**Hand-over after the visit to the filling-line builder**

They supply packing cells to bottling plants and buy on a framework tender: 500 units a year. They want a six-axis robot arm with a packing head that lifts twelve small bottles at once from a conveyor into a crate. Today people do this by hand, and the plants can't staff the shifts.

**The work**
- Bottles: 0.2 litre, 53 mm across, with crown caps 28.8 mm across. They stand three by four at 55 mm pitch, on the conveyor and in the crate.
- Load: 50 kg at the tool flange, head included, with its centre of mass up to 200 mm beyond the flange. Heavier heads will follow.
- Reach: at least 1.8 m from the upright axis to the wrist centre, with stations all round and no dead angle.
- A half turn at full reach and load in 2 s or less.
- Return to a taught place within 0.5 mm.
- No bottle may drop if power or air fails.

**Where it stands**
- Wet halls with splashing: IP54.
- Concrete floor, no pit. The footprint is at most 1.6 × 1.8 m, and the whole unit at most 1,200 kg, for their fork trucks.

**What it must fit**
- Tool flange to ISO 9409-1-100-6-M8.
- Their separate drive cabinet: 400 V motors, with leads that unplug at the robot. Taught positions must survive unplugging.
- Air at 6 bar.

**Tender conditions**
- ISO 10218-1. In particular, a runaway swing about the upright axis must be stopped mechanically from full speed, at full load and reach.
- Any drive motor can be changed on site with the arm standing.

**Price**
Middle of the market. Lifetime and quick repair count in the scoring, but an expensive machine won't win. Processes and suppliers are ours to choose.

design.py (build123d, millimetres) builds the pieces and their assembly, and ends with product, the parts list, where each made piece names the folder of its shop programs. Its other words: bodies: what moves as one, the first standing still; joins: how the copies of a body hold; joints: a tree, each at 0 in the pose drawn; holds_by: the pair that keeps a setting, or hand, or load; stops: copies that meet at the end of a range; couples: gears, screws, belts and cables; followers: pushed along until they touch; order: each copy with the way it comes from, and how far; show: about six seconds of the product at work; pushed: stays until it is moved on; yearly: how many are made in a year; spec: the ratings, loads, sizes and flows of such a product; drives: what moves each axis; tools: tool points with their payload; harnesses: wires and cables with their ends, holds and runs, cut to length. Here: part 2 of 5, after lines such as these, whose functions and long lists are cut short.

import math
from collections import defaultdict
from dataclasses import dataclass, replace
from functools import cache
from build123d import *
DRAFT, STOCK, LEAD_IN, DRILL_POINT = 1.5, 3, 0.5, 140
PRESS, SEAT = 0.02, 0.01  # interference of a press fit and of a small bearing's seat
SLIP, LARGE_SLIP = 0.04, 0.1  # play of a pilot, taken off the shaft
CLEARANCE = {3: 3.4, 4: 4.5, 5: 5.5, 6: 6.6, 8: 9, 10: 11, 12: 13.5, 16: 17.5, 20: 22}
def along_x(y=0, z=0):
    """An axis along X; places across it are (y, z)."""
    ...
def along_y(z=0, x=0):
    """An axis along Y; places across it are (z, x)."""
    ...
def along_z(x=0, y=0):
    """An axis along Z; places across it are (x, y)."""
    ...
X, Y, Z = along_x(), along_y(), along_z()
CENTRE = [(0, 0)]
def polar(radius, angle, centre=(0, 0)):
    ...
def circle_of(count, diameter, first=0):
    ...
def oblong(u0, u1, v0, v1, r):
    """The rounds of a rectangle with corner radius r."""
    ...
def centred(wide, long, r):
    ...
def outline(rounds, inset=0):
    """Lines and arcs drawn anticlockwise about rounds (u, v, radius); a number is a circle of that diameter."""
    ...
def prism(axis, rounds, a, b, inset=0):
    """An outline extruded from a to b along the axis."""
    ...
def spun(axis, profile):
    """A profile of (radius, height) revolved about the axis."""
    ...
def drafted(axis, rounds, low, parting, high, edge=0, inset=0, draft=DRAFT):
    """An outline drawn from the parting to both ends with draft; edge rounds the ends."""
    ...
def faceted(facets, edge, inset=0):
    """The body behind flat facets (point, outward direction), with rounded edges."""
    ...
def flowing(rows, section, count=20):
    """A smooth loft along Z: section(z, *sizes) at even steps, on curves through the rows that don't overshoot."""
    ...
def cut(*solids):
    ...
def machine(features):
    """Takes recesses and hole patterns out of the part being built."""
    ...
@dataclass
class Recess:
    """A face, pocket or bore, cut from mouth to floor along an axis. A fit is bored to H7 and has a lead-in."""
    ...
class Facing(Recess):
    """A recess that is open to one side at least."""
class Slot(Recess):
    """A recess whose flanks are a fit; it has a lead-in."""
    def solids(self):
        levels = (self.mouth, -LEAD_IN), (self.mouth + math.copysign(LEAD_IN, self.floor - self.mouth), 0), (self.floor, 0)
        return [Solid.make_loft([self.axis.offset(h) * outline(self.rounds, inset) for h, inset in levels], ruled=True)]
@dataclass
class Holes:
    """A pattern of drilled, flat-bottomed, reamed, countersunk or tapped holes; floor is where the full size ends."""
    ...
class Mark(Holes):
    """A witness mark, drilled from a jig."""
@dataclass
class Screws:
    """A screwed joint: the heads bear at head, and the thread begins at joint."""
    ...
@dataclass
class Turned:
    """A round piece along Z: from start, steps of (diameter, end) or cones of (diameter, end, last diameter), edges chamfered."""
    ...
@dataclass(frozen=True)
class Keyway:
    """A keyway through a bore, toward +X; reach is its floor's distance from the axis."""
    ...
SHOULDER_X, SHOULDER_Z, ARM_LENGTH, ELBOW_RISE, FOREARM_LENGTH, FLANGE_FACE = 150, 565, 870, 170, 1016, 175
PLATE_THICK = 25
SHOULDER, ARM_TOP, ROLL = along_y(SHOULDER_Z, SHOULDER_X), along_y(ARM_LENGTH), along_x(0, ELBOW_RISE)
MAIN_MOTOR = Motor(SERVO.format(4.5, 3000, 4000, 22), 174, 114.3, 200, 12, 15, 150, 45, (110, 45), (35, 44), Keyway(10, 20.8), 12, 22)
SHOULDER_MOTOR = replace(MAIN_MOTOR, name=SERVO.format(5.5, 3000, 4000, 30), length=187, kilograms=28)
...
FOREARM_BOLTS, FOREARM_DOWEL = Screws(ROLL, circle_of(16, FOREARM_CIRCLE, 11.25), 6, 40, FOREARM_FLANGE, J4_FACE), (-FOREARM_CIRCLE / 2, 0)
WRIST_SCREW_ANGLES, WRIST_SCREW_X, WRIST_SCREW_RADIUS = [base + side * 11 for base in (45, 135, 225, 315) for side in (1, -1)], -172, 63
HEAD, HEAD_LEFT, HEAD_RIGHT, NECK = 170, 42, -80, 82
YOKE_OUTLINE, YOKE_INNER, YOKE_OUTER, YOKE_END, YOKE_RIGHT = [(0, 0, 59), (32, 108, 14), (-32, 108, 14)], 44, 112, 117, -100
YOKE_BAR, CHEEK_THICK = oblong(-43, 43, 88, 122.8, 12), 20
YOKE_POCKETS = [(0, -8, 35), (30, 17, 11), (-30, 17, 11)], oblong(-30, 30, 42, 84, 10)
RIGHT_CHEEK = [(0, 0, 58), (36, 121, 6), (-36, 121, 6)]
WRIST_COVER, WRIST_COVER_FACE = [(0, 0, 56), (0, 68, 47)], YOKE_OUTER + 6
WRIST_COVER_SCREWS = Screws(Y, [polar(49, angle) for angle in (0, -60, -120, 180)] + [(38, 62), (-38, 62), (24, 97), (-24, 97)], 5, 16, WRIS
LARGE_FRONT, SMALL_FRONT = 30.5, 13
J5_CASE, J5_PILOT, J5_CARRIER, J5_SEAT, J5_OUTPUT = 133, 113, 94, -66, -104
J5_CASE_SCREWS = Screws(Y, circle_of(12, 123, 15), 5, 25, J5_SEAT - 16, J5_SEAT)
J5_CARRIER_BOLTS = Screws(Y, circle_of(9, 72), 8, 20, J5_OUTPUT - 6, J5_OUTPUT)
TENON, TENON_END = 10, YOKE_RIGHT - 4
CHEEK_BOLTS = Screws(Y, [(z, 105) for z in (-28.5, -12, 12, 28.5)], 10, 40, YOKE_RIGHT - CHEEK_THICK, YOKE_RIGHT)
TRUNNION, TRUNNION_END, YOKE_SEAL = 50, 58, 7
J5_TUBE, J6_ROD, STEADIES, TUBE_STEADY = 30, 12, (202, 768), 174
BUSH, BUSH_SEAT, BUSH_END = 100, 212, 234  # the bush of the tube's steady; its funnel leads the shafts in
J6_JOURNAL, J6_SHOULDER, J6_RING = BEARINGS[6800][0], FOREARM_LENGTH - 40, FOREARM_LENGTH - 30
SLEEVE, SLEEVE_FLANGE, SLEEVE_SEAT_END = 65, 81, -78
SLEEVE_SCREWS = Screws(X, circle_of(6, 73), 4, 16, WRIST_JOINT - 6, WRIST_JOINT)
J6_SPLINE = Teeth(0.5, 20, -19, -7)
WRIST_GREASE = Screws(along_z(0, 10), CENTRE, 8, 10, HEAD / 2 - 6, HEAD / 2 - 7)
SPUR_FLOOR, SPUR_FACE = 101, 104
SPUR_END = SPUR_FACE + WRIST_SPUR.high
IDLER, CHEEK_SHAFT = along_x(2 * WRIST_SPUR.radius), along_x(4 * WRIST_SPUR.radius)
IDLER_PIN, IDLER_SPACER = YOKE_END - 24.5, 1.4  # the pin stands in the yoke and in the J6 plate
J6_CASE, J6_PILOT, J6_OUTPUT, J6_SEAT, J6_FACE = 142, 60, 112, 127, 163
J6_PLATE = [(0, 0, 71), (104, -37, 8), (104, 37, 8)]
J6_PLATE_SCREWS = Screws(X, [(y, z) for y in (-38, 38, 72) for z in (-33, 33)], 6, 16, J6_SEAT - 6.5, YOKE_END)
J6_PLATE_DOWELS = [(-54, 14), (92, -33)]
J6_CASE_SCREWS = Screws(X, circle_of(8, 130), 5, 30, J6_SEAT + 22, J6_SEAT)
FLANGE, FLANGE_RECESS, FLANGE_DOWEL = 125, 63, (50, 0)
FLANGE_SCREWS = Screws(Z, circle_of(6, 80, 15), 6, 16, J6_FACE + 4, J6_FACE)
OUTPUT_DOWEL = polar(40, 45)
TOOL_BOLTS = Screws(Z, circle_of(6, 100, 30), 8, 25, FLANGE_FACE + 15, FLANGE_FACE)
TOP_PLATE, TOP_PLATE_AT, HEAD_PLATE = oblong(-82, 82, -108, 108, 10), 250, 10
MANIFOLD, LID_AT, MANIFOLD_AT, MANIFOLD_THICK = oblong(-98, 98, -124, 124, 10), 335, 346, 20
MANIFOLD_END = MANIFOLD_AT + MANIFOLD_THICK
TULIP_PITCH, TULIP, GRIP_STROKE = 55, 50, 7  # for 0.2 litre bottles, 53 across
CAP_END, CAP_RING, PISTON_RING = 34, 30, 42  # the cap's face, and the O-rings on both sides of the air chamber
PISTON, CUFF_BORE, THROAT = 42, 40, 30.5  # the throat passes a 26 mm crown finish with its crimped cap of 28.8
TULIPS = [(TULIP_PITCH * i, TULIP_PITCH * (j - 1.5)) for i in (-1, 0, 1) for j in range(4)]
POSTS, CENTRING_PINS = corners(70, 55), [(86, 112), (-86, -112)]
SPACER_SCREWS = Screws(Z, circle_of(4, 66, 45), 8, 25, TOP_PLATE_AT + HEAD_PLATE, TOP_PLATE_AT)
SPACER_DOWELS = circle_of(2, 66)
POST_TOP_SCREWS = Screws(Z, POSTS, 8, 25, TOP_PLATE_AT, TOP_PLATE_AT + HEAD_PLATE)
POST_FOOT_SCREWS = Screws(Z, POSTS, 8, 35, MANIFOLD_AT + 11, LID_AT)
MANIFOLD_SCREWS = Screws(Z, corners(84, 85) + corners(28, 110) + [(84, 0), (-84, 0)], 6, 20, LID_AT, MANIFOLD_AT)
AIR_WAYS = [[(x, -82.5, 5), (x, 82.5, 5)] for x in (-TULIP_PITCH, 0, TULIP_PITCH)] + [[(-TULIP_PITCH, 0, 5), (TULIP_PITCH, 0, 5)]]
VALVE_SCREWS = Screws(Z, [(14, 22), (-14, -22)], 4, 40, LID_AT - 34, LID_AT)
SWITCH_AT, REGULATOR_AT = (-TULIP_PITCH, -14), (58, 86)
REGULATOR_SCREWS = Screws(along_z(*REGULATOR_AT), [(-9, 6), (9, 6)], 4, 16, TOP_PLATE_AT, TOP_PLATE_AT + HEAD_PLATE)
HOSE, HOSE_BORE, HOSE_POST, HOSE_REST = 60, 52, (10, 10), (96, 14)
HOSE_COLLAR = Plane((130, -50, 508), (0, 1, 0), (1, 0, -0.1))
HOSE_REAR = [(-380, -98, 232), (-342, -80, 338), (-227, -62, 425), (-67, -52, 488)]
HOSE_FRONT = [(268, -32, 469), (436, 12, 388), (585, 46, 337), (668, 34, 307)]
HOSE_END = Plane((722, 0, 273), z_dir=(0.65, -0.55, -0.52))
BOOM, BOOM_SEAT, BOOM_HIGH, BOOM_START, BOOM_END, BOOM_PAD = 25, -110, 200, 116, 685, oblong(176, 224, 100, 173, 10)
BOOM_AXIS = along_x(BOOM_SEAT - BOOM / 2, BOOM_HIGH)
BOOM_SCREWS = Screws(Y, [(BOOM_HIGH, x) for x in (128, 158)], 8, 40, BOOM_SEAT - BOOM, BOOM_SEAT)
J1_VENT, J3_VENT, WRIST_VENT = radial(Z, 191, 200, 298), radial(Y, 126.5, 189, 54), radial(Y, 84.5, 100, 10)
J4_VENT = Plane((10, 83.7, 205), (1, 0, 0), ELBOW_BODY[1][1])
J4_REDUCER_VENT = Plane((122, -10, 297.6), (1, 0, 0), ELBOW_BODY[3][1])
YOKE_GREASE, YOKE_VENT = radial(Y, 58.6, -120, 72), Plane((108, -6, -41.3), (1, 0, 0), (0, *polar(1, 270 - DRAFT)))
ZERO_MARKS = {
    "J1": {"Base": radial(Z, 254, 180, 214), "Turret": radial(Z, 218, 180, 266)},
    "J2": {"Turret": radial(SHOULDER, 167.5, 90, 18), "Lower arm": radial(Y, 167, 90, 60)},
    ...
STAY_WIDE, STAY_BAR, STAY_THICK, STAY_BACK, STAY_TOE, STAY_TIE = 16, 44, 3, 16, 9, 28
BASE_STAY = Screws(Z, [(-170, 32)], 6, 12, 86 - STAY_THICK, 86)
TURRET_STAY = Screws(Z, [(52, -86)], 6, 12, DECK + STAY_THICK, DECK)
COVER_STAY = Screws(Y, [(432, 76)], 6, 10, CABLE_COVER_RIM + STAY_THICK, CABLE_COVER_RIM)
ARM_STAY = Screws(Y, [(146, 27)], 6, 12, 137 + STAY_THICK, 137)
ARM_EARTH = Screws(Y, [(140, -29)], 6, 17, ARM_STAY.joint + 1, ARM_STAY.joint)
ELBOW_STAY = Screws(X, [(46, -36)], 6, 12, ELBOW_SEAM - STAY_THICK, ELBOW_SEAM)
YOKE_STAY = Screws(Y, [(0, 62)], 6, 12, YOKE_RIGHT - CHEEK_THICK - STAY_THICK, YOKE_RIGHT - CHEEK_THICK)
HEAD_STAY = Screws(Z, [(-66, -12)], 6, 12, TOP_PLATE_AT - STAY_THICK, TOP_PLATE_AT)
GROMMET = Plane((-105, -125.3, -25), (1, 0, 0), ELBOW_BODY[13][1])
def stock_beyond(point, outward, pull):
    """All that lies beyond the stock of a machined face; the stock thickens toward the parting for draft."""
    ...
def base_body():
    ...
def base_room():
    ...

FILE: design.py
@cache
def turret_body():
    with BuildPart() as body:
        add(spun(Z, TURRET_DISC))
        add(drafted(Y, MOTOR_PAD, -220, 0, 0, 3))
        add(drafted(Y, PINION_BOSS, -197, 0, 0, 10))
        add(drafted(Y, TURRET_LUG, 0, 0, TURRET_LUG_FACE, 2))
        add(drafted(Y, DOG_BOSS, -24, 0, 24, 6))
        cut(stock_beyond((0, 0, TURRET_FACE), (0, 0, -1), (0, 1, 0)), stock_beyond((0, 0, DECK), (0, 0, 1), (0, 1, 0)))
        add(drafted(Y, CHEEK, -36, 0, 18, 8))
        add(drafted(SHOULDER, CHEEK_BOSS, CHEEK_RIGHT - STOCK, 0, CHEEK_LEFT + STOCK))
        add(drafted(Y, TOWER, -20, 0, 26, 8))
        add(drafted(Y, STOP_POST, 0, 0, 62, 8))
        add(drafted(Y, FRONT_POST, -16, 0, 66, 6))
        add(drafted(Y, TUNNEL_WALL, TURRET_GROMMET.origin.Y, 0, 0, 4))
        add(Solid.make_loft([Y.offset(-20) * outline(DUCT_ROOT, 1), Y * outline(DUCT_ROOT), Y.offset(DUCT_END + STOCK) * outline(DUCT)], ruled=True))
    return body.part


@cache
def turret_room():
    with BuildPart() as room:
        add(spun(Z, [(0, 240), (134, 240), (134, 301), (131, 304), (47, 304), (47, 311.5), (40, 311.5), (40, 323), (34, 323), (34, 360), (0, 360)]))
        add(spun(along_z(*J1_MOTOR), [(0, 272), (42, 272), (46, 276), (46, 360), (0, 360)]))
        add(prism(Y, TUNNEL, TUNNEL_START, DUCT_END + 10))
        add(spun(SHOULDER, [(0, -55), (54, -55), (54, -15), (134, -15), (139, -10), (139, 35), (0, 35)]))
    return room.part


def shank_section(z, half, inner, shoulder, flat, wall=0):
    r, slope = ARM_EDGE, math.tan(math.radians(2))
    below, above = ((half - r - slope * abs(y - ARM_PARTING), y, r - wall) for y in (inner + r, shoulder - r))
    side = [below, (half - wall, ARM_PARTING, 0), above, (flat - r, ARM_FACE - r, r - wall)]
    return Pos(0, 0, z) * outline(side + [(-x, y, radius) for x, y, radius in side[::-1]])


@cache
def lower_arm_body():
    with BuildPart() as body:
        add(drafted(Y, LOWER_HUB, LOWER_HUB_FACE - STOCK, ARM_PARTING, LOWER_HUB_TOP, 8))
        add(flowing(SHANK, shank_section))
        add(drafted(ARM_TOP, UPPER_HUB, UPPER_HUB_FACE - STOCK, ARM_PARTING, ARM_FACE - 1, 6))
        cut(drafted(Y, HORSESHOE, HORSESHOE_FLOOR, 210, 210, 6, draft=3))
        add(drafted(Y, CHANNEL, ARM_PARTING, ARM_PARTING, ARM_FACE - 2, 8))
        add([drafted(Y, lid, 188, 188, LID_SEAT + STOCK, inset=-1) for lid in (LOWER_PAD, UPPER_LID)])
        add(drafted(Y, J2_DOG, 30, 110, 110, 4))
        add(drafted(Y, J3_DOG, J3_DOG_FACE - STOCK, 124, 124, 2))
        cut(spun(Y, [(0, 40), (150, 40), (148, 90), (143, 95), (119.5, 95), (119, J2_OUTPUT - STOCK), (0, J2_OUTPUT - STOCK)]))
    return body.part


@cache
def lower_arm_room():
    with BuildPart() as room:
        add(flowing(SHANK_ROOM, lambda *row: shank_section(*row, ARM_WALL), 14))
        add(drafted(Y, CHANNEL_ROOM, 139, 165, ARM_FACE - 13, 6))
        add(prism(Y, CABLE_ENTRY - 2 * STOCK, 160, 215))
        add(prism(Y, LOWER_WINDOW, 160, 215))
        add(prism(Y, UPPER_WINDOW, J3_WEB + STOCK, 215))
    return room.part


@cache
def elbow_body():
    with BuildPart() as body:
        add(prism(ROLL, NOSE, 90, NOSE_FACE + 10))
        fillet(body.edges().filter_by(GeomType.CIRCLE).sort_by(Axis.X)[0], 40)
        add(faceted(ELBOW_BODY, ELBOW_EDGE))
        add(drafted(Y, ELBOW_SPINE, -55, 0, 63, 10))
        add(drafted(Y, J3_CASE + 6, 0, 0, J3_FACE + STOCK))
        add(drafted(J3_LUG_AXIS, J3_LUG, 0, 0, J3_LUG_TOP, 1, -J3_STOP_AT * math.tan(math.radians(DRAFT))))
        add(drafted(J3_LUG_AXIS, J3_LUG_WEB, 0, 0, 67, 4))
        add(drafted(Y, BOOM_PAD, BOOM_SEAT - STOCK, 0, 0, 2))
        add(drafted(along_y(*J3_MOTOR), oblong(-70, 70, -70, 70, 16), J3_MOTOR_FACE - STOCK, 0, 70, 3))
        add(prism(X, ELBOW_COLLAR, -190, -130) - stock_beyond((-148, 0, 0), (1, 0, 0), (0, 1, 0)))
        cut(stock_beyond((ELBOW_SEAM, 0, 0), (-1, 0, 0), (0, 1, 0)), stock_beyond((NOSE_FACE, 0, 0), (1, 0, 0), (0, 1, 0)))
    return body.part


@cache
def elbow_room():
    with BuildPart() as room:
        add(prism(X, MOTOR_ROOM, -180, GEARBOX_FACE - STOCK))
        split(bisect_by=Plane(ELBOW_BODY[-2][0], z_dir=ELBOW_BODY[-2][1]).offset(-10), keep=Keep.BOTTOM)
        cut(spun(Y, [(0, 22), (50, 22), (62, 36), (96, 36), (104, 42), (126, 42), (146, 62), (0, 62)]))
        add(prism(X, MOTOR_PLATE, -180, GEARBOX_FACE - STOCK, -3))
        cut([prism(along_x(*spot), 18, -190, -30) for spot in ELBOW_COVER_SCREWS.spots + ELBOW_STAY.spots])
        add(drafted(Y, oblong(-82, 6, -115, 22, 14), -45, 0, 21, 6))
        add(spun(Y, [(0, -8), (26, -8), (32, -2), (32, 45), (87, 45), (87, 80), (0, 80)]))
        add(spun(along_y(*J3_MOTOR), [(0, -70), (51, -70), (51, 12), (45, 20), (28, 20), (28, 42), (30, 44), (30, 66.5), (0, 66.5)]))
        for spot, diameter, floor in ((J6_MOTOR, 120, 38), (J4_MOTOR, 110, 39), (J5_MOTOR, 110, 20)):
            add(prism(along_x(*spot), diameter, -45, floor))
        add([prism(seat, 66, -45 - seat.origin.X, 3.5) for seat in IDLER_SEATS.values()])
        cut([drafted(seat, 24, -STOCK, 26, 26) for seat in IDLER_SEATS.values()])
        add(spun(ROLL, [(0, 30), (32, 30), (33.5, J4_WALL), (66, J4_WALL), (72, J4_WALL + 6), (72, 126), (70, 128), (70, 138), (82, 138), (82, 185), (0, 185)]))
        add([prism(X, oblong(-30, 38, 252, 280, 10), -60, 114), prism(X, oblong(-30, 38, 220, 280, 10), -60, GEARBOX_FACE - STOCK)])
        bath_wall = prism(ROLL, 160, 40, 140)
        add(drafted(Y, oblong(22, 120, 58, 115, 12), -44, 0, 35, 6) - bath_wall)
        add(prism(X, [(-18, 266, 11), (-66, 240, 11)], 66, 110) - bath_wall)
        add(prism(X, [(-62, 236, 20), (-112, 190, 20), (-134, 110, 20), (-122, 52, 16), (-70, 46, 16)], -16, 26))
        add(faceted([*ELBOW_BODY[10:], ((50, 0, 0), (-1, 0, 0)), ((126, 0, 0), (1, 0, 0)), ((0, -26, 0), (0, 1, 0))], 18, 10) - bath_wall)
    return room.part


@cache
def forearm_body():
    with BuildPart() as body:
        add(spun(Z, FOREARM_HUB))
        cut(stock_beyond((0, 0, FOREARM_FLANGE), (0, 0, 1), (1, 0, 0)))
        add(spun(Z, FOREARM_OUTSIDE))
        cut(stock_beyond((0, 0, FOREARM_START), (0, 0, -1), (1, 0, 0)), stock_beyond((0, 0, FOREARM_END), (0, 0, 1), (1, 0, 0)))
    return body.part


@cache
def wrist_head_body():
    with BuildPart() as body:
        add(drafted(Y, HEAD, HEAD_RIGHT, 0, HEAD_LEFT, 8))
        add(drafted(Y, TRUNNION + 8, 30, 30, TRUNNION_END + STOCK))
        add(spun(X, [(0, -200), (53, -200), (53, -154), (64, -153), (64, -140), (61, -136), (48, -132), (NECK / 2, -122), (NECK / 2, -50), (0, -50)]))
        cut(stock_beyond((SPIGOT_END, 0, 0), (-1, 0, 0), (0, 1, 0)))
    return body.part


@cache
def wrist_head_room():
    cored = SLEEVE / 2 - STOCK
    with BuildPart() as room:
        add(spun(Y, [(0, -90), (65, -90), (65, -69), (53, -69), (53, -48), (49, -44), (49, 30), (45, 34.5), (20, 34.5), (18, 27.5), (0, 27.5)]))
        add(spun(X, [(0, -200), (38, -200), (38, WRIST_JOINT - STOCK), (cored, WRIST_JOINT - STOCK), (cored, SLEEVE_SEAT_END), (34, SLEEVE_SEAT_END), (34, -30), (0, -30)]))
    return room.part


@cache
def yoke_body():
    with BuildPart() as body:
        add(drafted(Y, YOKE_OUTLINE, YOKE_INNER, 58, YOKE_OUTER + STOCK))
        add(drafted(Y, YOKE_BAR, TENON_END - STOCK, 58, 58))
        cut([drafted(Y, pocket, 62, 116, 116, 4, draft=2) for pocket in YOKE_POCKETS])
    return body.part


@cache
def hood_body():
    with BuildPart() as body:
        add(faceted(HOOD, HOOD_EDGE))
        split(bisect_by=Plane.XY.offset(HOOD_RIM - STOCK))
        add([drafted(along_z(*spot), 26, HOOD_RIM - STOCK, HOOD_RIM - STOCK, HOOD_RIM + 10, 1) for spot in HOOD_LUGS])
    return body.part


@cache
def hood_room():
    notches = prism(Y, HOOD_NOTCH, -62, -20), *(prism(Y, oblong(300, top, back, 10, 8), -50, -20) for top, back in ((428, -67), (349, -200)))
    return faceted(HOOD, HOOD_EDGE, COVER_WALL).fuse(*notches)


def screw_flutes(floor, wall=0):
    """The channels in which the elbow cover's screws lie, open to the outside."""
    outward = [polar(30, math.degrees(math.atan2(z - 100, y + 25)), (y, z)) for y, z in ELBOW_COVER_SCREWS.spots]
    return [drafted(X, [(*spot, 7), (*mouth, 10)], floor, -340, -340, inset=-wall - 3, draft=1) for spot, mouth in zip(ELBOW_COVER_SCREWS.spots, outward)]


@cache
def elbow_cover_body():
    with BuildPart() as body:
        add(faceted(ELBOW_COVER, ELBOW_EDGE))
        split(bisect_by=X.offset(ELBOW_SEAM + STOCK), keep=Keep.BOTTOM)
        cut(screw_flutes(ELBOW_COVER_SCREWS.head))
    return body.part


@cache
def elbow_cover_room():
    return faceted(ELBOW_COVER, ELBOW_EDGE, COVER_WALL) - screw_flutes(-120, COVER_WALL)


@cache
def cable_cover_body():
    rim = CABLE_COVER_RIM - STOCK
    lugs = [drafted(along_y(*spot), 24, rim, rim, CABLE_COVER_SCREWS.head, 1) for spot in CABLE_COVER_SCREWS.spots]
    return drafted(Y, CABLE_COVER, rim, rim, CABLE_COVER_TOP, 12, draft=3).split(COVER_BEVEL, Keep.BOTTOM).fuse(*lugs)


@cache
def cable_cover_room():
    room = drafted(Y, CABLE_COVER, DUCT_END, DUCT_END, CABLE_COVER_TOP - COVER_WALL, 12 - COVER_WALL, COVER_WALL, 3)
    return room.split(COVER_BEVEL.offset(-COVER_WALL), Keep.BOTTOM)


@cache
def hose_path():
    start, collar = HOSE_OUTLET.offset(50), HOSE_COLLAR
    rear = [start.origin, *HOSE_REAR, collar.offset(-30).origin], start.z_dir, collar.z_dir
    front = [collar.offset(30).origin, *HOSE_FRONT, HOSE_END.offset(-26).origin], collar.z_dir, HOSE_END.z_dir
    bows = [Edge.make_spline([Vector(p) for p in points], ways, scale=False) for points, *ways in (rear, front)]
    return Wire([Edge.make_line(HOSE_OUTLET.offset(12).origin, start.origin), bows[0], Edge.make_line(bows[0] @ 1, bows[1] @ 0), bows[1],
                 Edge.make_line(bows[1] @ 1, HOSE_END.origin)])


# ---------------------------------------------------------------- what is machined in each piece

SPARE_EYE_HOLE = Holes(Z, [(-158, 50)], 12, DECK + 8, DECK - 14, "tap")
LUG_HOLE = Holes(Y, [(268, 156)], 8, TURRET_LUG_FACE + 0.5, TURRET_LUG_FACE - 14, "tap")
POST_HOLE = Holes(Plane((-113, 37, 515), (0, 0, 1), (*polar(1, 180 - DRAFT), 0)), CENTRE, 8, 0.5, -12, "tap")
BRACKET_HOLES = Holes(Plane((50, 81.3, 161), (1, 0, 0), ELBOW_BODY[0][1]), [(0, -13), (0, 13)], 8, 0.5, -11, "tap")
STOP_DRAIN = Holes(X, [(68, STOP_FLOOR + 3)], 8, -256, -231, "flat")
WRIST_SCREW_AXES = [Plane((WRIST_SCREW_X, 0, 0), (1, 0, 0), (0, *polar(1, angle))) for angle in WRIST_SCREW_ANGLES]
WRIST_SCREWS = [Screws(axis, CENTRE, 8, 25, WRIST_SCREW_RADIUS, SPIGOT / 2, "ISO10642") for axis in WRIST_SCREW_AXES]
FOREARM_SINKS = [Plane((0, 0, FOREARM_LENGTH + WRIST_SCREW_X), (0, 0, 1), (*polar(1, angle), 0)) for angle in WRIST_SCREW_ANGLES]


def grease_port(plug, depth):
    """The spot face and tapped passage of a sealing bolt."""
    return [plug.sunk(9), replace(plug.tapped(), mouth=plug.head), Holes(plug.axis, plug.spots, 6.75, plug.head, plug.head + plug.way * depth)]


def vent(mouth, depth):
    """The passage that lets the old grease out while a bath is filled."""
    return [Holes(mouth, CENTRE, 8, 1, -11, "tap"), Holes(mouth, CENTRE, 6.75, 1, -depth)]


def idler_seat(seat):
    """The faced boss, the bore and the thread of an idler's shoulder screw."""
    return [Recess(seat, 30, -6, 0), Recess(seat, BEARINGS[698][0], 0, IDLER_SOCKET, fit=True), Holes(seat, CENTRE, 6, IDLER_SOCKET, IDLER_SOCKET + IDLER_THREAD + 2, "tap")]


def steady_seat(mouth, floor):
    """The gun-drilled way into the J5 shaft, and the honed seat of a needle bearing at its end."""
    (outside, width), way = NEEDLE_BEARINGS[J6_ROD], math.copysign(1, floor - mouth)
    return [Holes(Z, CENTRE, outside + 0.5, mouth, floor - way * (width + 2), "flat"), Holes(Z, CENTRE, outside, mouth, floor - way, "ream")]


CUTS = {
    "Floor plate": [FOOT_BOLTS.tapped(-PLATE_THICK - 5), Holes(Z, ANCHORS, CLEARANCE[16], 0, -PLATE_THICK - 1)],
    "Base": [
        *(Recess(along_z(*spot), PAD + 8, -6, 0) for spot in FOOT_BOLTS.spots), Recess(Z, 222, 112, BASE_CEILING),
        Recess(Z, J1_PIPE, BASE_CEILING + CORD_DEPTH, BASE_TOP, fit=True), cord_step(Z, J1_PIPE, BASE_CEILING, 1), J1_PIPE_SCREWS.tapped(),
        Recess(along_z(*BASE_STAY.spots[0]), 34, 80, BASE_STAY.joint), BASE_STAY.tapped(),
        Recess(Z, 356, BASE_TOP + 6, BASE_TOP), Recess(Z, J1_CARRIER, BASE_TOP, J1_SEAT, fit=True), cord_seat(Z, CARRIER_RING, J1_SEAT, -1), J1_CARRIER_BOLTS.clear(),
        FOOT_BOLTS.sunk(4), FOOT_BOLTS.clear(), *(Recess(along_z(*spot), 50, EYE_SEAT + 6, EYE_SEAT) for spot in EYES),
        Holes(Z, EYES, 16, EYE_SEAT, EYE_SEAT - 31, "tap"),
        Facing(STOP_AXIS, centred(102, 356, 12), STOP_TOP + 7, STOP_TOP), *(Recess(STOP_AXIS, slot, STOP_TOP, STOP_FLOOR) for slot in STOP_SLOTS), STOP_COVER_SCREWS.tapped(),
        Facing(X, oblong(-200, 200, -15, 145, 12), PANEL_FACE - 12, PANEL_FACE), PANEL_SCREWS.tapped(), STOP_DRAIN],
    "Turret": [
        Facing(Z, 520, 244, TURRET_FACE), Recess(Z, J1_PILOT, TURRET_FACE + CORD_DEPTH, 268, fit=True), cord_step(Z, J1_PILOT, TURRET_FACE, 1),
        Recess(Z, 100, 304, 314, fit=True), Recess(Z, 85, 314, 326, fit=True), Recess(Z, 74, 326, 350), J1_CASE_BOLTS.tapped(),
        Facing(Z, oblong(-250, 250, -250, -49.5, 41), DECK + 10, DECK),
        Recess(along_z(*J1_MOTOR), MAIN_MOTOR.pilot, DECK - CORD_DEPTH, DECK - 8, fit=True), cord_step(along_z(*J1_MOTOR), MAIN_MOTOR.pilot, DECK, -1),
        J1_MOTOR_BOLTS.tapped(), PAN_SCREWS.tapped(), TURRET_STAY.tapped(), SPARE_EYE_HOLE, *grease_port(J1_GREASE, 36), *vent(J1_VENT, 60),
        Recess(along_z(*BUFFER_AT), 86, BUFFER_SEAT + 8, BUFFER_SEAT), Holes(Z, [BUFFER_AT], 10, BUFFER_SEAT, BUFFER_SEAT - 21, "tap"),
        Holes(FRONT_BUFFER, CENTRE, 10, 0.5, -21, "tap"), replace(J1_DOG.tapped(), mouth=TURRET_FACE), Holes(TURRET_GROMMET, CENTRE, 25, 0.5, -11), POST_HOLE,
        Recess(SHOULDER, 346, CHEEK_LEFT + 6, CHEEK_LEFT), Recess(SHOULDER, J2_PILOT, CHEEK_LEFT - CORD_DEPTH, -12, fit=True),
        cord_step(SHOULDER, J2_PILOT, CHEEK_LEFT, -1), Facing(Y, oblong(280, 440, -100, 90, 12), DUCT_END + 6, DUCT_END),
        DUCT_SCREWS.tapped(), LUG_HOLE,
        Recess(SHOULDER, 346, CHEEK_RIGHT - 6, CHEEK_RIGHT), Recess(SHOULDER, SHOULDER_MOTOR.pilot, CHEEK_RIGHT + CORD_DEPTH, -14, fit=True),
        cord_step(SHOULDER, SHOULDER_MOTOR.pilot, CHEEK_RIGHT, 1), J2_CASE_BOLTS.clear(), J2_MOTOR_BOLTS.tapped(), *grease_port(J2_GREASE, 32)[1:]],

    "Lower arm": [
        Recess(Y, 346, LOWER_HUB_FACE - 6, LOWER_HUB_FACE), Recess(Y, J2_CARRIER, 95, J2_OUTPUT, fit=True), cord_seat(Y, CARRIER_RING, J2_OUTPUT, 1),
        Recess(ARM_TOP, 258, UPPER_HUB_FACE - 6, UPPER_HUB_FACE), Recess(ARM_TOP, J3_CARRIER, UPPER_HUB_FACE, J3_OUTPUT, fit=True),
        cord_seat(ARM_TOP, J3_CARRIER_RING, J3_OUTPUT, 1), Recess(ARM_TOP, J3_PIPE, J3_OUTPUT + CORD_DEPTH, J3_WEB + 4, fit=True),
        Recess(Y, oblong(56, 272, -84, 84, 12), LID_SEAT + 6, LID_SEAT), Recess(Y, oblong(732, 994, -124, 124, 12), LID_SEAT + 6, LID_SEAT),
        Recess(ARM_TOP, 156, J3_WEB + 6, J3_WEB), cord_step(ARM_TOP, J3_PIPE, J3_WEB, -1), J3_CARRIER_BOLTS.clear(), J3_PIPE_SCREWS.tapped(),
        J2_CARRIER_BOLTS.sunk(50), J2_CARRIER_BOLTS.clear(), Recess(Y, CABLE_ENTRY, ARM_FACE - 2, ARM_FACE - 15, fit=True),
        Recess(Y, oblong(691, 744, -31, 31, 11), J3_DOG_FACE - 6, J3_DOG_FACE), Holes(Y, ARM_EARTH.spots, 22, 145, ARM_EARTH.joint, "flat"), ARM_EARTH.tapped(),
        Holes(Y, ARM_STAY.spots, 38, 145, ARM_STAY.joint, "flat"), ARM_STAY.tapped(), UPPER_LID_SCREWS.tapped(), LOWER_LID_SCREWS.tapped()],
    "Elbow housing": [
        Facing(X, oblong(-196, 104, -104, 300, 12), ELBOW_SEAM - 12, ELBOW_SEAM), ELBOW_COVER_SCREWS.tapped(), ELBOW_STAY.tapped(),
        Recess(X, [(u, v, r + 1.5) for u, v, r in MOTOR_PLATE], GEARBOX_FACE - 6, GEARBOX_FACE), MOTOR_PLATE_SCREWS.tapped(),
        Holes(X, PLATE_DOWELS, 6, GEARBOX_FACE, GEARBOX_FACE + 10, "ream"), *idler_seat(IDLER_SEATS[4]), *idler_seat(IDLER_SEATS[5]),
        Facing(X, oblong(-105, 120, 0, 275, 12), NOSE_FACE + 8, NOSE_FACE), Recess(ROLL, J4_CASE, NOSE_FACE, J4_SEAT, fit=True), J4_CASE_SCREWS.tapped(), *grease_port(J3_GREASE, 20),
        Recess(ROLL, BEARINGS[6009][1], J4_WALL, J4_BEARING, fit=True), Recess(ROLL, WRIST_WHEEL.tip + 1, J4_BEARING, 36), clip_groove(ROLL, 75, J4_SHOULDER, 1),
        Recess(Y, 262, J3_FACE + 10, J3_FACE), Recess(Y, J3_PILOT, J3_FACE - CORD_DEPTH, 65.5, fit=True), cord_step(Y, J3_PILOT, J3_FACE, -1),
        Recess(Y, 85, 45, 35, fit=True), Recess(Y, 72, 35, 25, fit=True), J3_CASE_BOLTS.tapped(),
        Recess(along_y(*J3_MOTOR), oblong(-80, 70, -72, 80, 11), J3_MOTOR_FACE - 20, J3_MOTOR_FACE), J3_MOTOR_BOLTS.tapped(),
        Recess(along_y(*J3_MOTOR), ELBOW_MOTOR.pilot, J3_MOTOR_FACE + CORD_DEPTH, J3_MOTOR_FACE + 8, fit=True),
        cord_step(along_y(*J3_MOTOR), ELBOW_MOTOR.pilot, J3_MOTOR_FACE, 1), *grease_port(J4_GREASE, 26),
        Holes(Z, [HOSE_POST, HOSE_REST], 50, ELBOW_TOP + 5, ELBOW_TOP, "flat"), Holes(Z, [HOSE_POST, HOSE_REST], 10, ELBOW_TOP, ELBOW_TOP - 21, "tap"),
        Recess(along_y(*J3_MOTOR), BEARINGS[6908][1], 20, J3_MOTOR_FACE + PINION_SHOULDER + 1, fit=True), Holes(Y, [polar(64, J3_MOTOR_ANGLE)], 8, 19, 46),
        *(Holes(seat, CENTRE, 10, 0.5, -19, "tap") for seat in J3_BUFFERS),
        Recess(Y, oblong(172, 228, 110, 182, 11), BOOM_SEAT - 6, BOOM_SEAT), BOOM_SCREWS.tapped(),
        Holes(ROLL, circle_of(2, 104, 90), 12, J4_WALL + 1, 36),  # the J4 reducer shares the gearbox's bath
        Holes(GROMMET, CENTRE, 25, 0.5, -20), *vent(J3_VENT, 42), *vent(J4_VENT, 34), *vent(J4_REDUCER_VENT, 60), BRACKET_HOLES],
    "Forearm": [
        Recess(Z, 140, FOREARM_END + 8, FOREARM_END), Recess(Z, SPIGOT, FOREARM_END, FOREARM_END - 42, fit=True),
        Recess(Z, 190, 169, FOREARM_START), Recess(Z, J4_OUTPUT, FOREARM_START, J4_FACE, fit=True), Holes(Z, FOREARM_BOLTS.spots, 6.6, J4_FACE, 223),
        dowel_slot(Z, FOREARM_DOWEL, (0, 0), 6, J4_FACE, J4_FACE + 11), Recess(Z, BUSH, J4_FACE, BUSH_SEAT, fit=True),
        *(Holes(axis, CENTRE, 9, WRIST_SCREW_RADIUS + 1, 46, "sink") for axis in FOREARM_SINKS)],
    "Wrist head": [
        Recess(Y, 136, HEAD_RIGHT - 1, J5_SEAT), Recess(Y, J5_PILOT, J5_SEAT, -48, fit=True), J5_CASE_SCREWS.tapped(),
        Recess(Y, 70, 72, TRUNNION_END), Recess(Y, 100, TRUNNION_END, YOKE_INNER - 1, spigot=TRUNNION), Recess(Y, 28, TRUNNION_END, 30, fit=True), Holes(Y, CENTRE, 22, TRUNNION_END, 26),
        Recess(X, 120, SPIGOT_END - 8, SPIGOT_END), Recess(X, 150, SPIGOT_END, WRIST_JOINT, spigot=SPIGOT - SLIP),
        Recess(X, SLEEVE_FLANGE + 1, SPIGOT_END, WRIST_JOINT), Recess(X, SLEEVE, WRIST_JOINT, SLEEVE_SEAT_END + 2, fit=True), SLEEVE_SCREWS.tapped(),
        clip_groove(Y, 28, 53, 1), *vent(WRIST_VENT, 38),
        *grease_port(WRIST_GREASE, 36), *(screw.tapped(33) for screw in WRIST_SCREWS)],
    "Yoke": [
        Facing(Y, oblong(-72, 72, -72, 138, 12), YOKE_OUTER + 6, YOKE_OUTER), WRIST_COVER_SCREWS.tapped(),
        Facing(Y, oblong(-56, 56, 76, 138, 12), TENON_END - 6, TENON_END), CHEEK_BOLTS.tapped(),
        *(Recess(Y, oblong(z, z + 44, 78, 132, 8.5), TENON_END, YOKE_RIGHT) for z in ((LARGE_SLIP - TENON) / 2 - 44, (TENON - LARGE_SLIP) / 2)),
        Recess(Y, BEARINGS[6810][1], YOKE_INNER, TRUNNION_END, fit=True), Recess(Y, 61, TRUNNION_END, 66),
        *vent(YOKE_GREASE, 28), *vent(YOKE_VENT, 22), Holes(along_x(70, 18), CENTRE, 8, SPUR_FLOOR, 22),  # one bath for the mitre and spur gears
        Facing(X, oblong(-116, 128, -60, 60, 12), YOKE_END + 12, YOKE_END), Recess(X, [(0, 0, 24), (CHEEK_SHAFT.origin.Y, 0, 24)], YOKE_END, SPUR_FLOOR),
        Holes(CHEEK_SHAFT, CENTRE, 21, SPUR_FLOOR, 24), Recess(CHEEK_SHAFT, 28, SPUR_FLOOR, 90, fit=True), Recess(CHEEK_SHAFT, 24, 90, 32, fit=True),
        clip_groove(CHEEK_SHAFT, 28, 97, 1), Holes(IDLER, CENTRE, 8, SPUR_FLOOR, IDLER_PIN, "ream"), J6_PLATE_SCREWS.tapped(),
        Holes(X, J6_PLATE_DOWELS, 8, YOKE_END, YOKE_END - 11, "ream")],
    "Hood": [Facing(Z, oblong(-335, 320, -409, -10, 12), HOOD_RIM - 6, HOOD_RIM), Holes(Z, HOOD_LUGS, 6.6, HOOD_RIM, HOOD_SCREWS.head + 0.5)],
    "Cable cover": [Facing(Y, oblong(280, 646, -100, 232, 12), DUCT_END - 2, CABLE_COVER_RIM), Holes(Y, CABLE_COVER_SCREWS.spots, 6.6, CABLE_COVER_RIM, CABLE_COVER_SCREWS.head + 0.5),
                    replace(COVER_BLANKS.tapped(), mouth=0)],
    "Elbow cover": [Facing(X, oblong(-196, 104, -104, 300, 12), ELBOW_SEAM + 6, ELBOW_SEAM), Holes(X, ELBOW_COVER_SCREWS.spots, 6.6, ELBOW_SEAM, ELBOW_COVER_SCREWS.head - 0.5)],
    "Motor plate": [
        *(Recess(along_x(*spot), WRIST_MOTOR.pilot, MOTOR_FACE + CORD_DEPTH, GEARBOX_FACE + 0.5, fit=True) for spot in WRIST_MOTORS.values()),
        *(cord_step(along_x(*spot), WRIST_MOTOR.pilot, MOTOR_FACE, 1) for spot in WRIST_MOTORS.values()),
        *(screws.tapped(MOTOR_FACE + 8.5) for screws in WRIST_MOTOR_SCREWS.values()), MOTOR_PLATE_SCREWS.clear(),
        Holes(X, PLATE_DOWELS[:1], 6, MOTOR_FACE, GEARBOX_FACE + 1, "ream"), dowel_slot(X, *PLATE_DOWELS[::-1], 6, MOTOR_FACE, GEARBOX_FACE + 0.5)],
    "Yoke cheek": [Recess(Y, J5_CARRIER, YOKE_RIGHT, J5_OUTPUT, fit=True), Slot(Y, [(0, x, TENON / 2) for x in (88, 119)], YOKE_RIGHT, TENON_END - 0.5),
                   J5_CARRIER_BOLTS.sunk(10), J5_CARRIER_BOLTS.clear(), CHEEK_BOLTS.clear(), YOKE_STAY.tapped()],
    "J6 plate": [*(Facing(X, oblong(-85, 125, -85, 85, 12), face + way, face) for face, way in ((YOKE_END, -1), (J6_SEAT, 1))),
                 Recess(X, J6_PILOT, J6_SEAT, YOKE_END - 0.5, fit=True), J6_PLATE_SCREWS.sunk(6.5), J6_PLATE_SCREWS.clear(), J6_CASE_SCREWS.tapped(YOKE_END - 2),
                 Holes(IDLER, CENTRE, 8, J6_SEAT, YOKE_END - 1, "ream"), *(dowel_slot(X, spot, (IDLER.origin.Y, 0), 8, J6_SEAT, YOKE_END - 0.5) for spot in J6_PLATE_DOWELS)],
    "Connector panel": [screws.tapped(PANEL_FACE + 2) for screws in (SOCKET_SCREWS, BATTERY_SCREWS)] + [
        Holes(along_x(*BOARD_AT), BOARD_HOLES, 3, PANEL_SCREWS.head, PANEL_FACE + 2, "tap"),
        Holes(X, [AIR_INLET], 10, PANEL_SCREWS.head, PANEL_FACE + 3, "tap"), Holes(X, EARTH_STUDS, 6, PANEL_SCREWS.head, PANEL_FACE + 2, "tap")],
    "Hood pan": [HOOD_SCREWS.tapped()],
    "Stop cover": [Holes(STOP_AXIS, STOP_COVER_SCREWS.spots, CLEARANCE[8], STOP_COVER_TOP, STOP_TOP - 1, "sink")],
    "Stop pin": [*(Recess(Z, oblong(x, x + 18, -50, 50, 8.5), STOP_FLOOR + STOP_HIGH, STOP_TOP - 0.3) for x in (-STOP_PIN[0] / 2 - 18, STOP_PIN[0] / 2)),
                 *(Recess(Z, oblong(-18, 18, y, y + 34, 8.5), STOP_FLOOR + STOP_HIGH, STOP_TOP - 0.3) for y in (-STOP_PIN[1] / 2 - 34, STOP_PIN[1] / 2)),
                 *(Holes(CRUSH_AXIS, CENTRE, CRUSH_TUBE + LARGE_SLIP, side * STOP_FOOT[1] / 2, side * (STOP_FOOT[1] / 2 - CRUSH_SOCKET), "flat") for side in (1, -1))],
    "Cable cover back": [BACK_SCREWS.tapped(), COVER_STAY.tapped()],
    "Top plate": [SPACER_SCREWS.clear(), POST_TOP_SCREWS.clear(), REGULATOR_SCREWS.clear(), HEAD_STAY.tapped(TOP_PLATE_AT + 12),
                  Holes(Z, SPACER_DOWELS, 6, TOP_PLATE_AT, TOP_PLATE_AT + HEAD_PLATE + 1, "ream")],
    "Manifold lid": [Holes(Z, POSTS, 9, LID_AT, MANIFOLD_AT), MANIFOLD_SCREWS.clear(), Holes(Z, CENTRE, 6, LID_AT, MANIFOLD_AT),
                     VALVE_SCREWS.tapped(MANIFOLD_AT + 1), Holes(Z, [SWITCH_AT], 10, LID_AT, MANIFOLD_AT + 2, "tap")],
    "Manifold": [*(Recess(Z, way, MANIFOLD_AT, MANIFOLD_AT + 5) for way in AIR_WAYS), MANIFOLD_SCREWS.tapped(), POST_FOOT_SCREWS.sunk(9),
                 Holes(Z, POSTS, 9, POST_FOOT_SCREWS.head, MANIFOLD_AT - 0.5), Holes(Z, TULIPS, 10, MANIFOLD_END, MANIFOLD_AT + 2, "tap"),
                 *(cord_seat(along_z(*spot), 12, MANIFOLD_END, -1) for spot in TULIPS), Holes(Z, CENTRING_PINS, 10, MANIFOLD_END, MANIFOLD_AT - 3, "tap")],
    "Tulip cap": [Holes(Z, circle_of(2, 24), 4, CAP_END, CAP_END - 5)],  # for a pin spanner
    "Centring pin": [Holes(along_x(0, 90), CENTRE, 4, 8, -9)],  # for a tommy bar
    "J1 pipe": [J1_PIPE_SCREWS.clear()],
    "J3 pipe": [J3_PIPE_SCREWS.own.clear()],
    "J4 shaft": [key_seat(45, 28)],
    "J5 shaft": [key_seat(24, 10.5), key_seat(25, FOREARM_LENGTH - 46),
                 *steady_seat(-5, STEADIES[0] + NEEDLE_BEARINGS[J6_ROD][1]), *steady_seat(FOREARM_LENGTH - 27, STEADIES[1])],
    "J6 shaft": [key_seat(J6_JOURNAL, FOREARM_LENGTH - 19.5)],
    "Bearing sleeve": [SLEEVE_SCREWS.own.clear()],
    "Cross shaft": [key_seat(12, 19.5), key_seat(12, 64.5)],
    "Cheek shaft": [key_seat(12, 19.5), key_seat(12, SPUR_FACE + 5)],
    "Tool flange": [FLANGE_SCREWS.sunk(8), FLANGE_SCREWS.clear(), TOOL_BOLTS.tapped(J6_FACE - 2.5), Holes(Z, [FLANGE_DOWEL], 8, FLANGE_FACE, J6_FACE - 1, "ream"),
                    dowel_slot(Z, OUTPUT_DOWEL, (0, 0), 6, FLANGE_FACE, J6_FACE - 1)],
    "Spacer": [Holes(Z, TOOL_BOLTS.spots, 9, FLANGE_FACE, TOOL_BOLTS.head + 0.5), dowel_slot(Z, FLANGE_DOWEL, (0, 0), 8, FLANGE_FACE, FLANGE_FACE + 9), SPACER_SCREWS.tapped(),
               Holes(Z, SPACER_DOWELS[:1], 6, TOP_PLATE_AT, TOP_PLATE_AT - 11, "ream"), dowel_slot(Z, *SPACER_DOWELS[::-1], 6, TOP_PLATE_AT, TOP_PLATE_AT - 12)],
    "Post": [POST_TOP_SCREWS.tapped(), POST_FOOT_SCREWS.tapped()],
    "Hose post": [Holes(Z, CENTRE, 10, 112, 94, "tap"), Holes(along_x(0, 70), CENTRE, 6, 12, -13)],  # the cross hole is for a tommy bar
    "Hose boom": [BOOM_SCREWS.clear(), Holes(BOOM_AXIS, CENTRE, 10, BOOM_END, BOOM_END - 18, "tap")],
}
CUTS["Post"] = [replace(holes, spots=CENTRE) for holes in CUTS["Post"]]
for pair in ZERO_MARKS.values():
    for name, face in pair.items():
        CUTS[name].append(Mark(face, CENTRE, 3, 1, -1.5, "flat"))

# Flat pieces: axis, outline, the two faces, and windows as (centre, outline)
FLAT = {
    "Floor plate": (Z, PLATE, -PLATE_THICK, 0, []),
    "Connector panel": (X, PANEL, PANEL_SCREWS.head, PANEL_FACE,
                        [(POWER_SOCKET, POWER_WINDOW), (SIGNAL_SOCKET, SIGNAL_WINDOW), (BATTERY_BOX, BATTERY_WINDOW), *((spot, 6.6) for spot in PANEL_SCREWS.spots)]),
    "Sole gasket": (Z, [(x, y, r + 5) for x, y, r in BASE_BODY], 0, SOLE_GASKET, [((0, 0), [(x, y, r - 10) for x, y, r in BASE_BODY])]),
    "Stop cover": (STOP_AXIS, STOP_COVER, STOP_TOP, STOP_COVER_TOP, [((0, 0), STOP_WINDOW)]),
    "Hood pan": (Z, PAN, DECK, HOOD_RIM, [(J1_MOTOR, oblong(-90, 90, -90, 90, 6)), (TURRET_STAY.spots[0], oblong(-80, 20, -16, 60, 6)), *((spot, 9) for spot in PAN_SCREWS.spots)]),
    "Cable cover back": (Y, CABLE_BACK, DUCT_END, CABLE_COVER_RIM, [((378, -2), 58), ((SHOULDER_Z, SHOULDER_X), CABLE_ENTRY), *((spot, 6.6) for spot in DUCT_SCREWS.spots)]),
    "Lower lid": (Y, LOWER_LID, LID_SEAT, LID_SEAT + LID_THICK, [(spot, 6.6) for spot in LOWER_LID_SCREWS.spots]),
    "Upper lid": (Y, UPPER_LID, LID_SEAT, LID_SEAT + LID_THICK, [(LID_PLUG_AT, LID_PLUG), *((spot, 6.6) for spot in LID_SPOTS)]),
    "Wrist cover": (Y, WRIST_COVER, YOKE_OUTER + GASKET_THICK, WRIST_COVER_FACE, [(spot, 5.5) for spot in WRIST_COVER_SCREWS.spots]),
    "Wrist gasket": (Y, WRIST_COVER, YOKE_OUTER, YOKE_OUTER + GASKET_FREE, [((0, 0), [(0, 0, 42), (0, 68, 29)]), *((spot, 5.5) for spot in WRIST_COVER_SCREWS.spots)]),
    "Motor plate": (X, MOTOR_PLATE, MOTOR_FACE, GEARBOX_FACE, [(spot, WRIST_MOTOR.pilot - 4) for spot in WRIST_MOTORS.values()]),
    "Yoke cheek": (Y, RIGHT_CHEEK, YOKE_RIGHT - CHEEK_THICK, YOKE_RIGHT, []),
    "J6 plate": (X, J6_PLATE, YOKE_END - 1, J6_SEAT + 1, [((0, 0), J6_PILOT - 4)]),
    "Top plate": (Z, TOP_PLATE, TOP_PLATE_AT, TOP_PLATE_AT + HEAD_PLATE, []),
    "Manifold lid": (Z, MANIFOLD, LID_AT, LID_AT + HEAD_PLATE, []),
    "Manifold gasket": (Z, MANIFOLD, MANIFOLD_AT - GASKET_FREE, MANIFOLD_AT, [(spot, 10) for spot in POSTS + MANIFOLD_SCREWS.spots + CENTRE + [SWITCH_AT]]),
    "Manifold": (Z, MANIFOLD, MANIFOLD_AT, MANIFOLD_END, []),
    "Backup board": (Z, BOARD, 0, BOARD_THICK, [(spot, 3.2) for spot in BOARD_HOLES]),
}


def ring_steps(middle):
    """The land and groove of an O-ring in a tulip's bore."""
    return (PISTON - 0.2, middle - 2), (37, middle + 2)


# Round pieces
MITRE_END = [*clip_steps(12, SMALL_FRONT, -1), (12 + PRESS, 26), (15 + SEAT, 37)]
ROUND = {
    "J1 pipe": Turned(J1_PIPE_SCREWS.head, [(103, BASE_CEILING), (J1_PIPE - SLIP, 327), (J1_PIPE - SLIP, 332, J1_PIPE - 4.5)], 60),  # the cones lead into the lip seals, to DIN 3760
    "J3 pipe": Turned(20, [(J3_PIPE - 4, 24.5, J3_PIPE - SLIP), (J3_PIPE - SLIP, J3_WEB), (85, J3_PIPE_SCREWS.head)], J3_PIPE_BORE),
    "J3 liner": Turned(16, [(J3_PIPE_BORE + 0.1, J3_PIPE_SCREWS.head), (60, 153)], [(45, 22, 42), (42, 146), (42, 153, 54)]),
    "Cable sleeve": Turned(187, [(CABLE_ENTRY - 0.4, 190), (71, 194), (CABLE_ENTRY - 0.4, ARM_FACE), (88, DUCT_END), (CABLE_ENTRY + 0.1, CABLE_COVER_RIM)],
                           [(68, 190, 64), (64, 216), (64, CABLE_COVER_RIM, 70)]),
    "J1 centre gear": Turned(280, [(J1_WHEEL.tip, 300)], 90),
    "J3 centre gear": Turned(48, [(J3_WHEEL.tip, 64)], 72),
    "J1 pinion": Turned(6, [(56, J1_PINION.low), (J1_PINION.tip, J1_PINION.high)], [(35, 45), (46, J1_PINION.high)]),
    "J3 pinion": Turned(6, [(39, PINION_BEARING - 1), (40 + SEAT, PINION_SHOULDER), (42.8, J3_PINION.low), (J3_PINION.tip, J3_PINION.high)], [(24, 51), (33, J3_PINION.high)]),
    "J4 pinion": Turned(6, [(36, 71), (WRIST_PINION.tip, 85)], [(19, 31), (27, 85)]),
    "J5 pinion": Turned(6, [(36, 51), (WRIST_PINION.tip, 65)], [(19, 31), (27, 65)]),
    "J4 wheel": Turned(22, [(WRIST_WHEEL.tip, 34), (54, J4_BEARING)], 45),
    "J5 wheel": Turned(2, [(WRIST_WHEEL.tip, 14), (34, 17)], 24),
    "Wrist spur gear": Turned(0, [(WRIST_SPUR.tip, WRIST_SPUR.high)], 12),
    "Idler gear": Turned(0, [(WRIST_SPUR.tip, WRIST_SPUR.high)], BEARINGS[698][1] - SEAT),
    "J4 shaft": Turned(18, [*clip_steps(45, 22, -1), (45 + PRESS, J4_SHOULDER), (50, 110), (39, J4_SPLINE.low), (J4_SPLINE.tip, J4_SPLINE.high), (J4_NOSE - PRESS, 150)],
                       [(37 - SEAT, 42), (32, 150)]),
    "Steady bush": Turned(TUBE_STEADY - 2, [(J4_BORE - 2, J4_FACE + 0.2), (BUSH + 3 * PRESS, BUSH_SEAT), (90, BUSH_END)],
                          [(37 - SEAT, TUBE_STEADY + NEEDLE_BEARINGS[J5_TUBE][1]), (J5_TUBE + 1, 208), (J5_TUBE + 1, BUSH_END, 86)]),
    "Bearing sleeve": Turned(SLEEVE_SCREWS.head, [(SLEEVE_FLANGE, SLEEVE_SCREWS.joint), (SLEEVE - SLIP, -48)], [(50, -88), *bore_steps(47, -75, -1), (47, -51), (42, -48)]),
    "J5 shaft": Turned(-5, [(24, 2), (21.7, 4.5), (24 - SEAT, 17), (J5_TUBE - 2, 20, J5_TUBE), (J5_TUBE, FOREARM_LENGTH - 75),
                            *clip_steps(25, FOREARM_LENGTH - LARGE_FRONT, 1, SEAT), (25 + SEAT, FOREARM_LENGTH - 27)],
                       [(15, J6_SHOULDER), *bore_steps(19, J6_RING, 1), (19, FOREARM_LENGTH - 27)], [(True, 24, 1.5, -5, 2)]),

    "J6 shaft": Turned(J6_SPLINE.low, [(J6_SPLINE.tip, J6_SPLINE.high), (8.5, 0), (J6_ROD, J6_SHOULDER, J6_ROD),
                                       *clip_steps(J6_JOURNAL, FOREARM_LENGTH - SMALL_FRONT, 1, SEAT), (J6_JOURNAL + SEAT, FOREARM_LENGTH - 10)]),
    "Cross shaft": Turned(10, [*MITRE_END, (18, 46), (15 + SEAT, 58), *clip_steps(12, 71, 1), (12 + PRESS, 74)]),
    "Cheek shaft": Turned(10, [*MITRE_END, (18, 90), (15 + SEAT, SPUR_FACE), *clip_steps(12, SPUR_END, 1), (12 + PRESS, SPUR_END + 2.3)]),
    "Tool flange": Turned(J6_FACE - 4, [(FLANGE, FLANGE_FACE)], [(J6_OUTPUT, J6_FACE), (30, FLANGE_FACE - 6), (FLANGE_RECESS, FLANGE_FACE)]),
    "Spacer": Turned(FLANGE_FACE - 5, [(FLANGE_RECESS - SLIP, FLANGE_FACE), (145, TOOL_BOLTS.head), (84, TOP_PLATE_AT)], 40),
    "Post": Turned(TOP_PLATE_AT + HEAD_PLATE, [(20, LID_AT)]),
    "Tulip cap": Turned(-14, [(10, -3), (7.6, 0), (48, 12), (42.5, 15), (45, 24), *ring_steps(CAP_RING), (PISTON - 0.2, CAP_END)], 4,
                        [(True, 10, 1.5, -14, -3), (True, 45, 1.5, 24, 15)]),
    "Tulip sleeve": Turned(12, [(TULIP, 118), (TULIP, 124, 46)], [(45, 24), (45.6, 27), (PISTON, 48 + GRIP_STROKE), (CUFF_BORE, 98), (THROAT, 102), (THROAT, 124, 42)],
                           [(False, 45, 1.5, 12, 24)]),
    "Tulip piston": Turned(CAP_END, [*ring_steps(PISTON_RING), (PISTON - 0.2, 48), (CUFF_BORE - 0.4, 74)], [(0, 52), (THROAT, 74)]),
    "Centring pin": Turned(-14, [(10, -3), (7.6, 0), (16, 142), (16, 160, 6)], 0, [(True, 10, 1.5, -14, -3)]),
    "Hose post": Turned(-14, [(10, -3), (7.6, 0), (24, 112)], 0, [(True, 10, 1.5, -14, -3)]),
}
CUFF = [(15, 73.6), (19.9, 73.6), (19.6, 98), (15.4, 98)]
# These are hobbed, carburised to 60 HRC and ground; the flanks bear 690 MPa at peak torque, and run at 13.4 m/s at most.
# The flanks are ground to grade 6 by a gear shop
GEARS = {
    "J1 centre gear": (J1_WHEEL, Keyway(10, 48.3)), "J3 centre gear": (J3_WHEEL, Keyway(8, 39.3)),
    "J1 pinion": (J1_PINION, MAIN_MOTOR.keyway), "J3 pinion": (J3_PINION, ELBOW_MOTOR.keyway),
    "J4 pinion": (replace(WRIST_PINION, low=71, high=85), WRIST_MOTOR.keyway), "J5 pinion": (replace(WRIST_PINION, low=51, high=65), WRIST_MOTOR.keyway),
    "J4 wheel": (replace(WRIST_WHEEL, low=22, high=34), keyway(45)), "J5 wheel": (WRIST_WHEEL, keyway(24)),
    "Wrist spur gear": (WRIST_SPUR, keyway(12)), "Idler gear": (WRIST_SPUR,),
}

# ---------------------------------------------------------------- made pieces


def cast_piece(name, body, *rooms):
    with BuildPart() as piece:
        add(body)
        cut(*rooms)
        machine(CUTS[name])
    return piece.part


def flat_piece(name):
    axis, rounds, low, high, windows = FLAT[name]
    with BuildPart() as piece:
        with BuildSketch(axis.offset(low)):
            add(Face(outline(rounds)))
            for centre, window in windows:
                add(Pos(*centre) * Face(outline(window)), mode=Mode.SUBTRACT)
        extrude(amount=high - low)
        machine(CUTS.get(name, []))
    return piece.part


def revolved(shape, *features, key=None):
    with BuildPart() as piece:
        with BuildSketch(Plane.XZ):
            Polygon(*shape.side(1), *shape.side(-1)[::-1], align=None)
        revolve(axis=Axis.Z)
        machine(features)
        if key:
            add(key)
    return piece.part


def round_piece(name):
    return revolved(ROUND[name], *GEARS.get(name, ()), *CUTS.get(name, ()))


@cache
def make_base():
    return cast_piece("Base", base_body(), base_room())


@cache
def make_turret():
    return cast_piece("Turret", turret_body(), turret_room())


@cache
def make_lower_arm():
    return cast_piece("Lower arm", lower_arm_body(), lower_arm_room())


@cache
def make_elbow_housing():
    return cast_piece("Elbow housing", elbow_body(), elbow_room())


@cache
def make_forearm():
    bolt_seat = prism(Z, 200, FOREARM_FLANGE, 223) - prism(Z, FOREARM_COLLAR, FOREARM_FLANGE, 223)
    return cast_piece("Forearm", forearm_body(), spun(Z, FOREARM_INSIDE), bolt_seat)


@cache
def make_wrist_head():
    return cast_piece("Wrist head", wrist_head_body(), wrist_head_room())


@cache
def make_yoke():
    return cast_piece("Yoke", yoke_body())


@cache
def make_hood():
    return cast_piece("Hood", hood_body(), hood_room())


@cache
def make_cable_cover():
    return cast_piece("Cable cover", cable_cover_body(), cable_cover_room())


@cache
def make_elbow_cover():
    return cast_piece("Elbow cover", elbow_cover_body(), elbow_cover_room(), prism(HOSE_OUTLET, OUTLET_HOLE, -8, 2))


@cache
def make_j6_shaft():
    return revolved(ROUND["J6 shaft"], J6_SPLINE, *CUTS["J6 shaft"])


@cache
def make_hose_boom():
    with BuildPart() as boom:
        with BuildSketch(BOOM_AXIS.offset(BOOM_START)):
            Rectangle(BOOM, BOOM)
        extrude(amount=BOOM_END - BOOM_START)
        machine(CUTS["Hose boom"])
    return boom.part


@cache
def make_cuff():
    with BuildPart() as cuff:
        with BuildSketch(Plane.XZ):
            Polygon(*CUFF, align=None)
        revolve(axis=Axis.Z)
    return cuff.part


@cache
def make_cable_stay():
    with BuildPart() as stay:
        with BuildSketch(Plane.XZ) as side:
            inside = STAY_THICK - STAY_BACK
            Polygon((STAY_TOE, 0), (STAY_TOE, STAY_THICK), (inside, STAY_THICK), (inside, STAY_TIE), (-STAY_BACK, STAY_TIE), (-STAY_BACK, 0), align=None)
            fillet(side.vertices().sort_by_distance((inside, STAY_THICK))[0], STAY_THICK)
            fillet(side.vertices().sort_by_distance((-STAY_BACK, 0))[0], 2 * STAY_THICK)
        extrude(amount=STAY_WIDE / 2, both=True)
        with BuildSketch(along_x(0, STAY_TIE).offset(-STAY_BACK)):
            RectangleRounded(STAY_BAR, 10, 3)
        extrude(amount=STAY_THICK)
        Hole(CLEARANCE[6] / 2)
    return stay.part


@cache
def make_floor_plate():
    return flat_piece("Floor plate")


@cache
def make_connector_panel():
    return flat_piece("Connector panel")


@cache
def make_sole_gasket():
    return flat_piece("Sole gasket")


@cache
def make_stop_cover():
    return flat_piece("Stop cover")


@cache
def make_hood_pan():
    return flat_piece("Hood pan")


@cache
def make_cable_cover_back():
    return flat_piece("Cable cover back")


@cache
def make_lower_lid():
    return flat_piece("Lower lid")


@cache
def make_upper_lid():
    return flat_piece("Upper lid")


@cache
def make_wrist_cover():
    return flat_piece("Wrist cover")


@cache
def make_wrist_gasket():
    return flat_piece("Wrist gasket")


@cache
def make_motor_plate():
    return flat_piece("Motor plate")


@cache
def make_yoke_cheek():
    return flat_piece("Yoke cheek")


@cache
def make_j6_plate():
    return flat_piece("J6 plate")


@cache
def make_top_plate():
    return flat_piece("Top plate")


@cache
def make_manifold_lid():
    return flat_piece("Manifold lid")


@cache
def make_manifold_gasket():
    return flat_piece("Manifold gasket")


@cache
def make_manifold():
    return flat_piece("Manifold")


@cache
def make_backup_board():
    return flat_piece("Backup board")


@cache
def make_j1_pipe():
    return round_piece("J1 pipe")


@cache
def make_j3_pipe():
    return round_piece("J3 pipe")


@cache
def make_j1_centre_gear():
    return round_piece("J1 centre gear")


@cache
def make_j3_centre_gear():
    return round_piece("J3 centre gear")


@cache
def make_j1_pinion():
    return round_piece("J1 pinion")


@cache
def make_j3_pinion():
    return round_piece("J3 pinion")


@cache
def make_j4_pinion():
    return round_piece("J4 pinion")


@cache
def make_j5_pinion():
    return round_piece("J5 pinion")


@cache
def make_j4_wheel():
    return round_piece("J4 wheel")


@cache
def make_j5_wheel():
    return round_piece("J5 wheel")


@cache
def make_wrist_spur_gear():
    return round_piece("Wrist spur gear")


@cache
def make_idler_gear():
    return round_piece("Idler gear")


@cache
def make_j4_shaft():
    return revolved(ROUND["J4 shaft"], J4_SPLINE, *CUTS["J4 shaft"])


@cache
def make_j5_shaft():
    return round_piece("J5 shaft")


@cache
def make_stop_pin():
    with BuildPart() as pin:
        with BuildSketch(Z.offset(STOP_FLOOR)):
            Rectangle(*STOP_FOOT)
        extrude(amount=STOP_HIGH)
        machine(CUTS["Stop pin"])
    return pin.part


@cache
def make_crush_tube():
    with BuildPart() as tube:
        with BuildSketch():
            Circle(CRUSH_TUBE / 2)
            Circle(CRUSH_TUBE / 2 - CRUSH_WALL, mode=Mode.SUBTRACT)
        extrude(amount=CRUSH_SOCKET + CRUSH_FREE)
    return tube.part


@cache
def make_j3_liner():
    return round_piece("J3 liner")


@cache
def make_bearing_sleeve():
    return round_piece("Bearing sleeve")


@cache
def make_steady_bush():
    return round_piece("Steady bush")


@cache
def make_cable_sleeve():
    return round_piece("Cable sleeve")


@cache
def make_cross_shaft():
    return round_piece("Cross shaft")


@cache
def make_cheek_shaft():
    return round_piece("Cheek shaft")


@cache
def make_tool_flange():
    return round_piece("Tool flange")


@cache
def make_spacer():
    return round_piece("Spacer")


@cache
def make_post():
    return round_piece("Post")


@cache
def make_tulip_cap():
    return round_piece("Tulip cap")


@cache
def make_tulip_sleeve():
    return round_piece("Tulip sleeve")


@cache
def make_tulip_piston():
    return round_piece("Tulip piston")


@cache
def make_centring_pin():
    return round_piece("Centring pin")


@cache
def make_hose_post():
    return round_piece("Hose post")
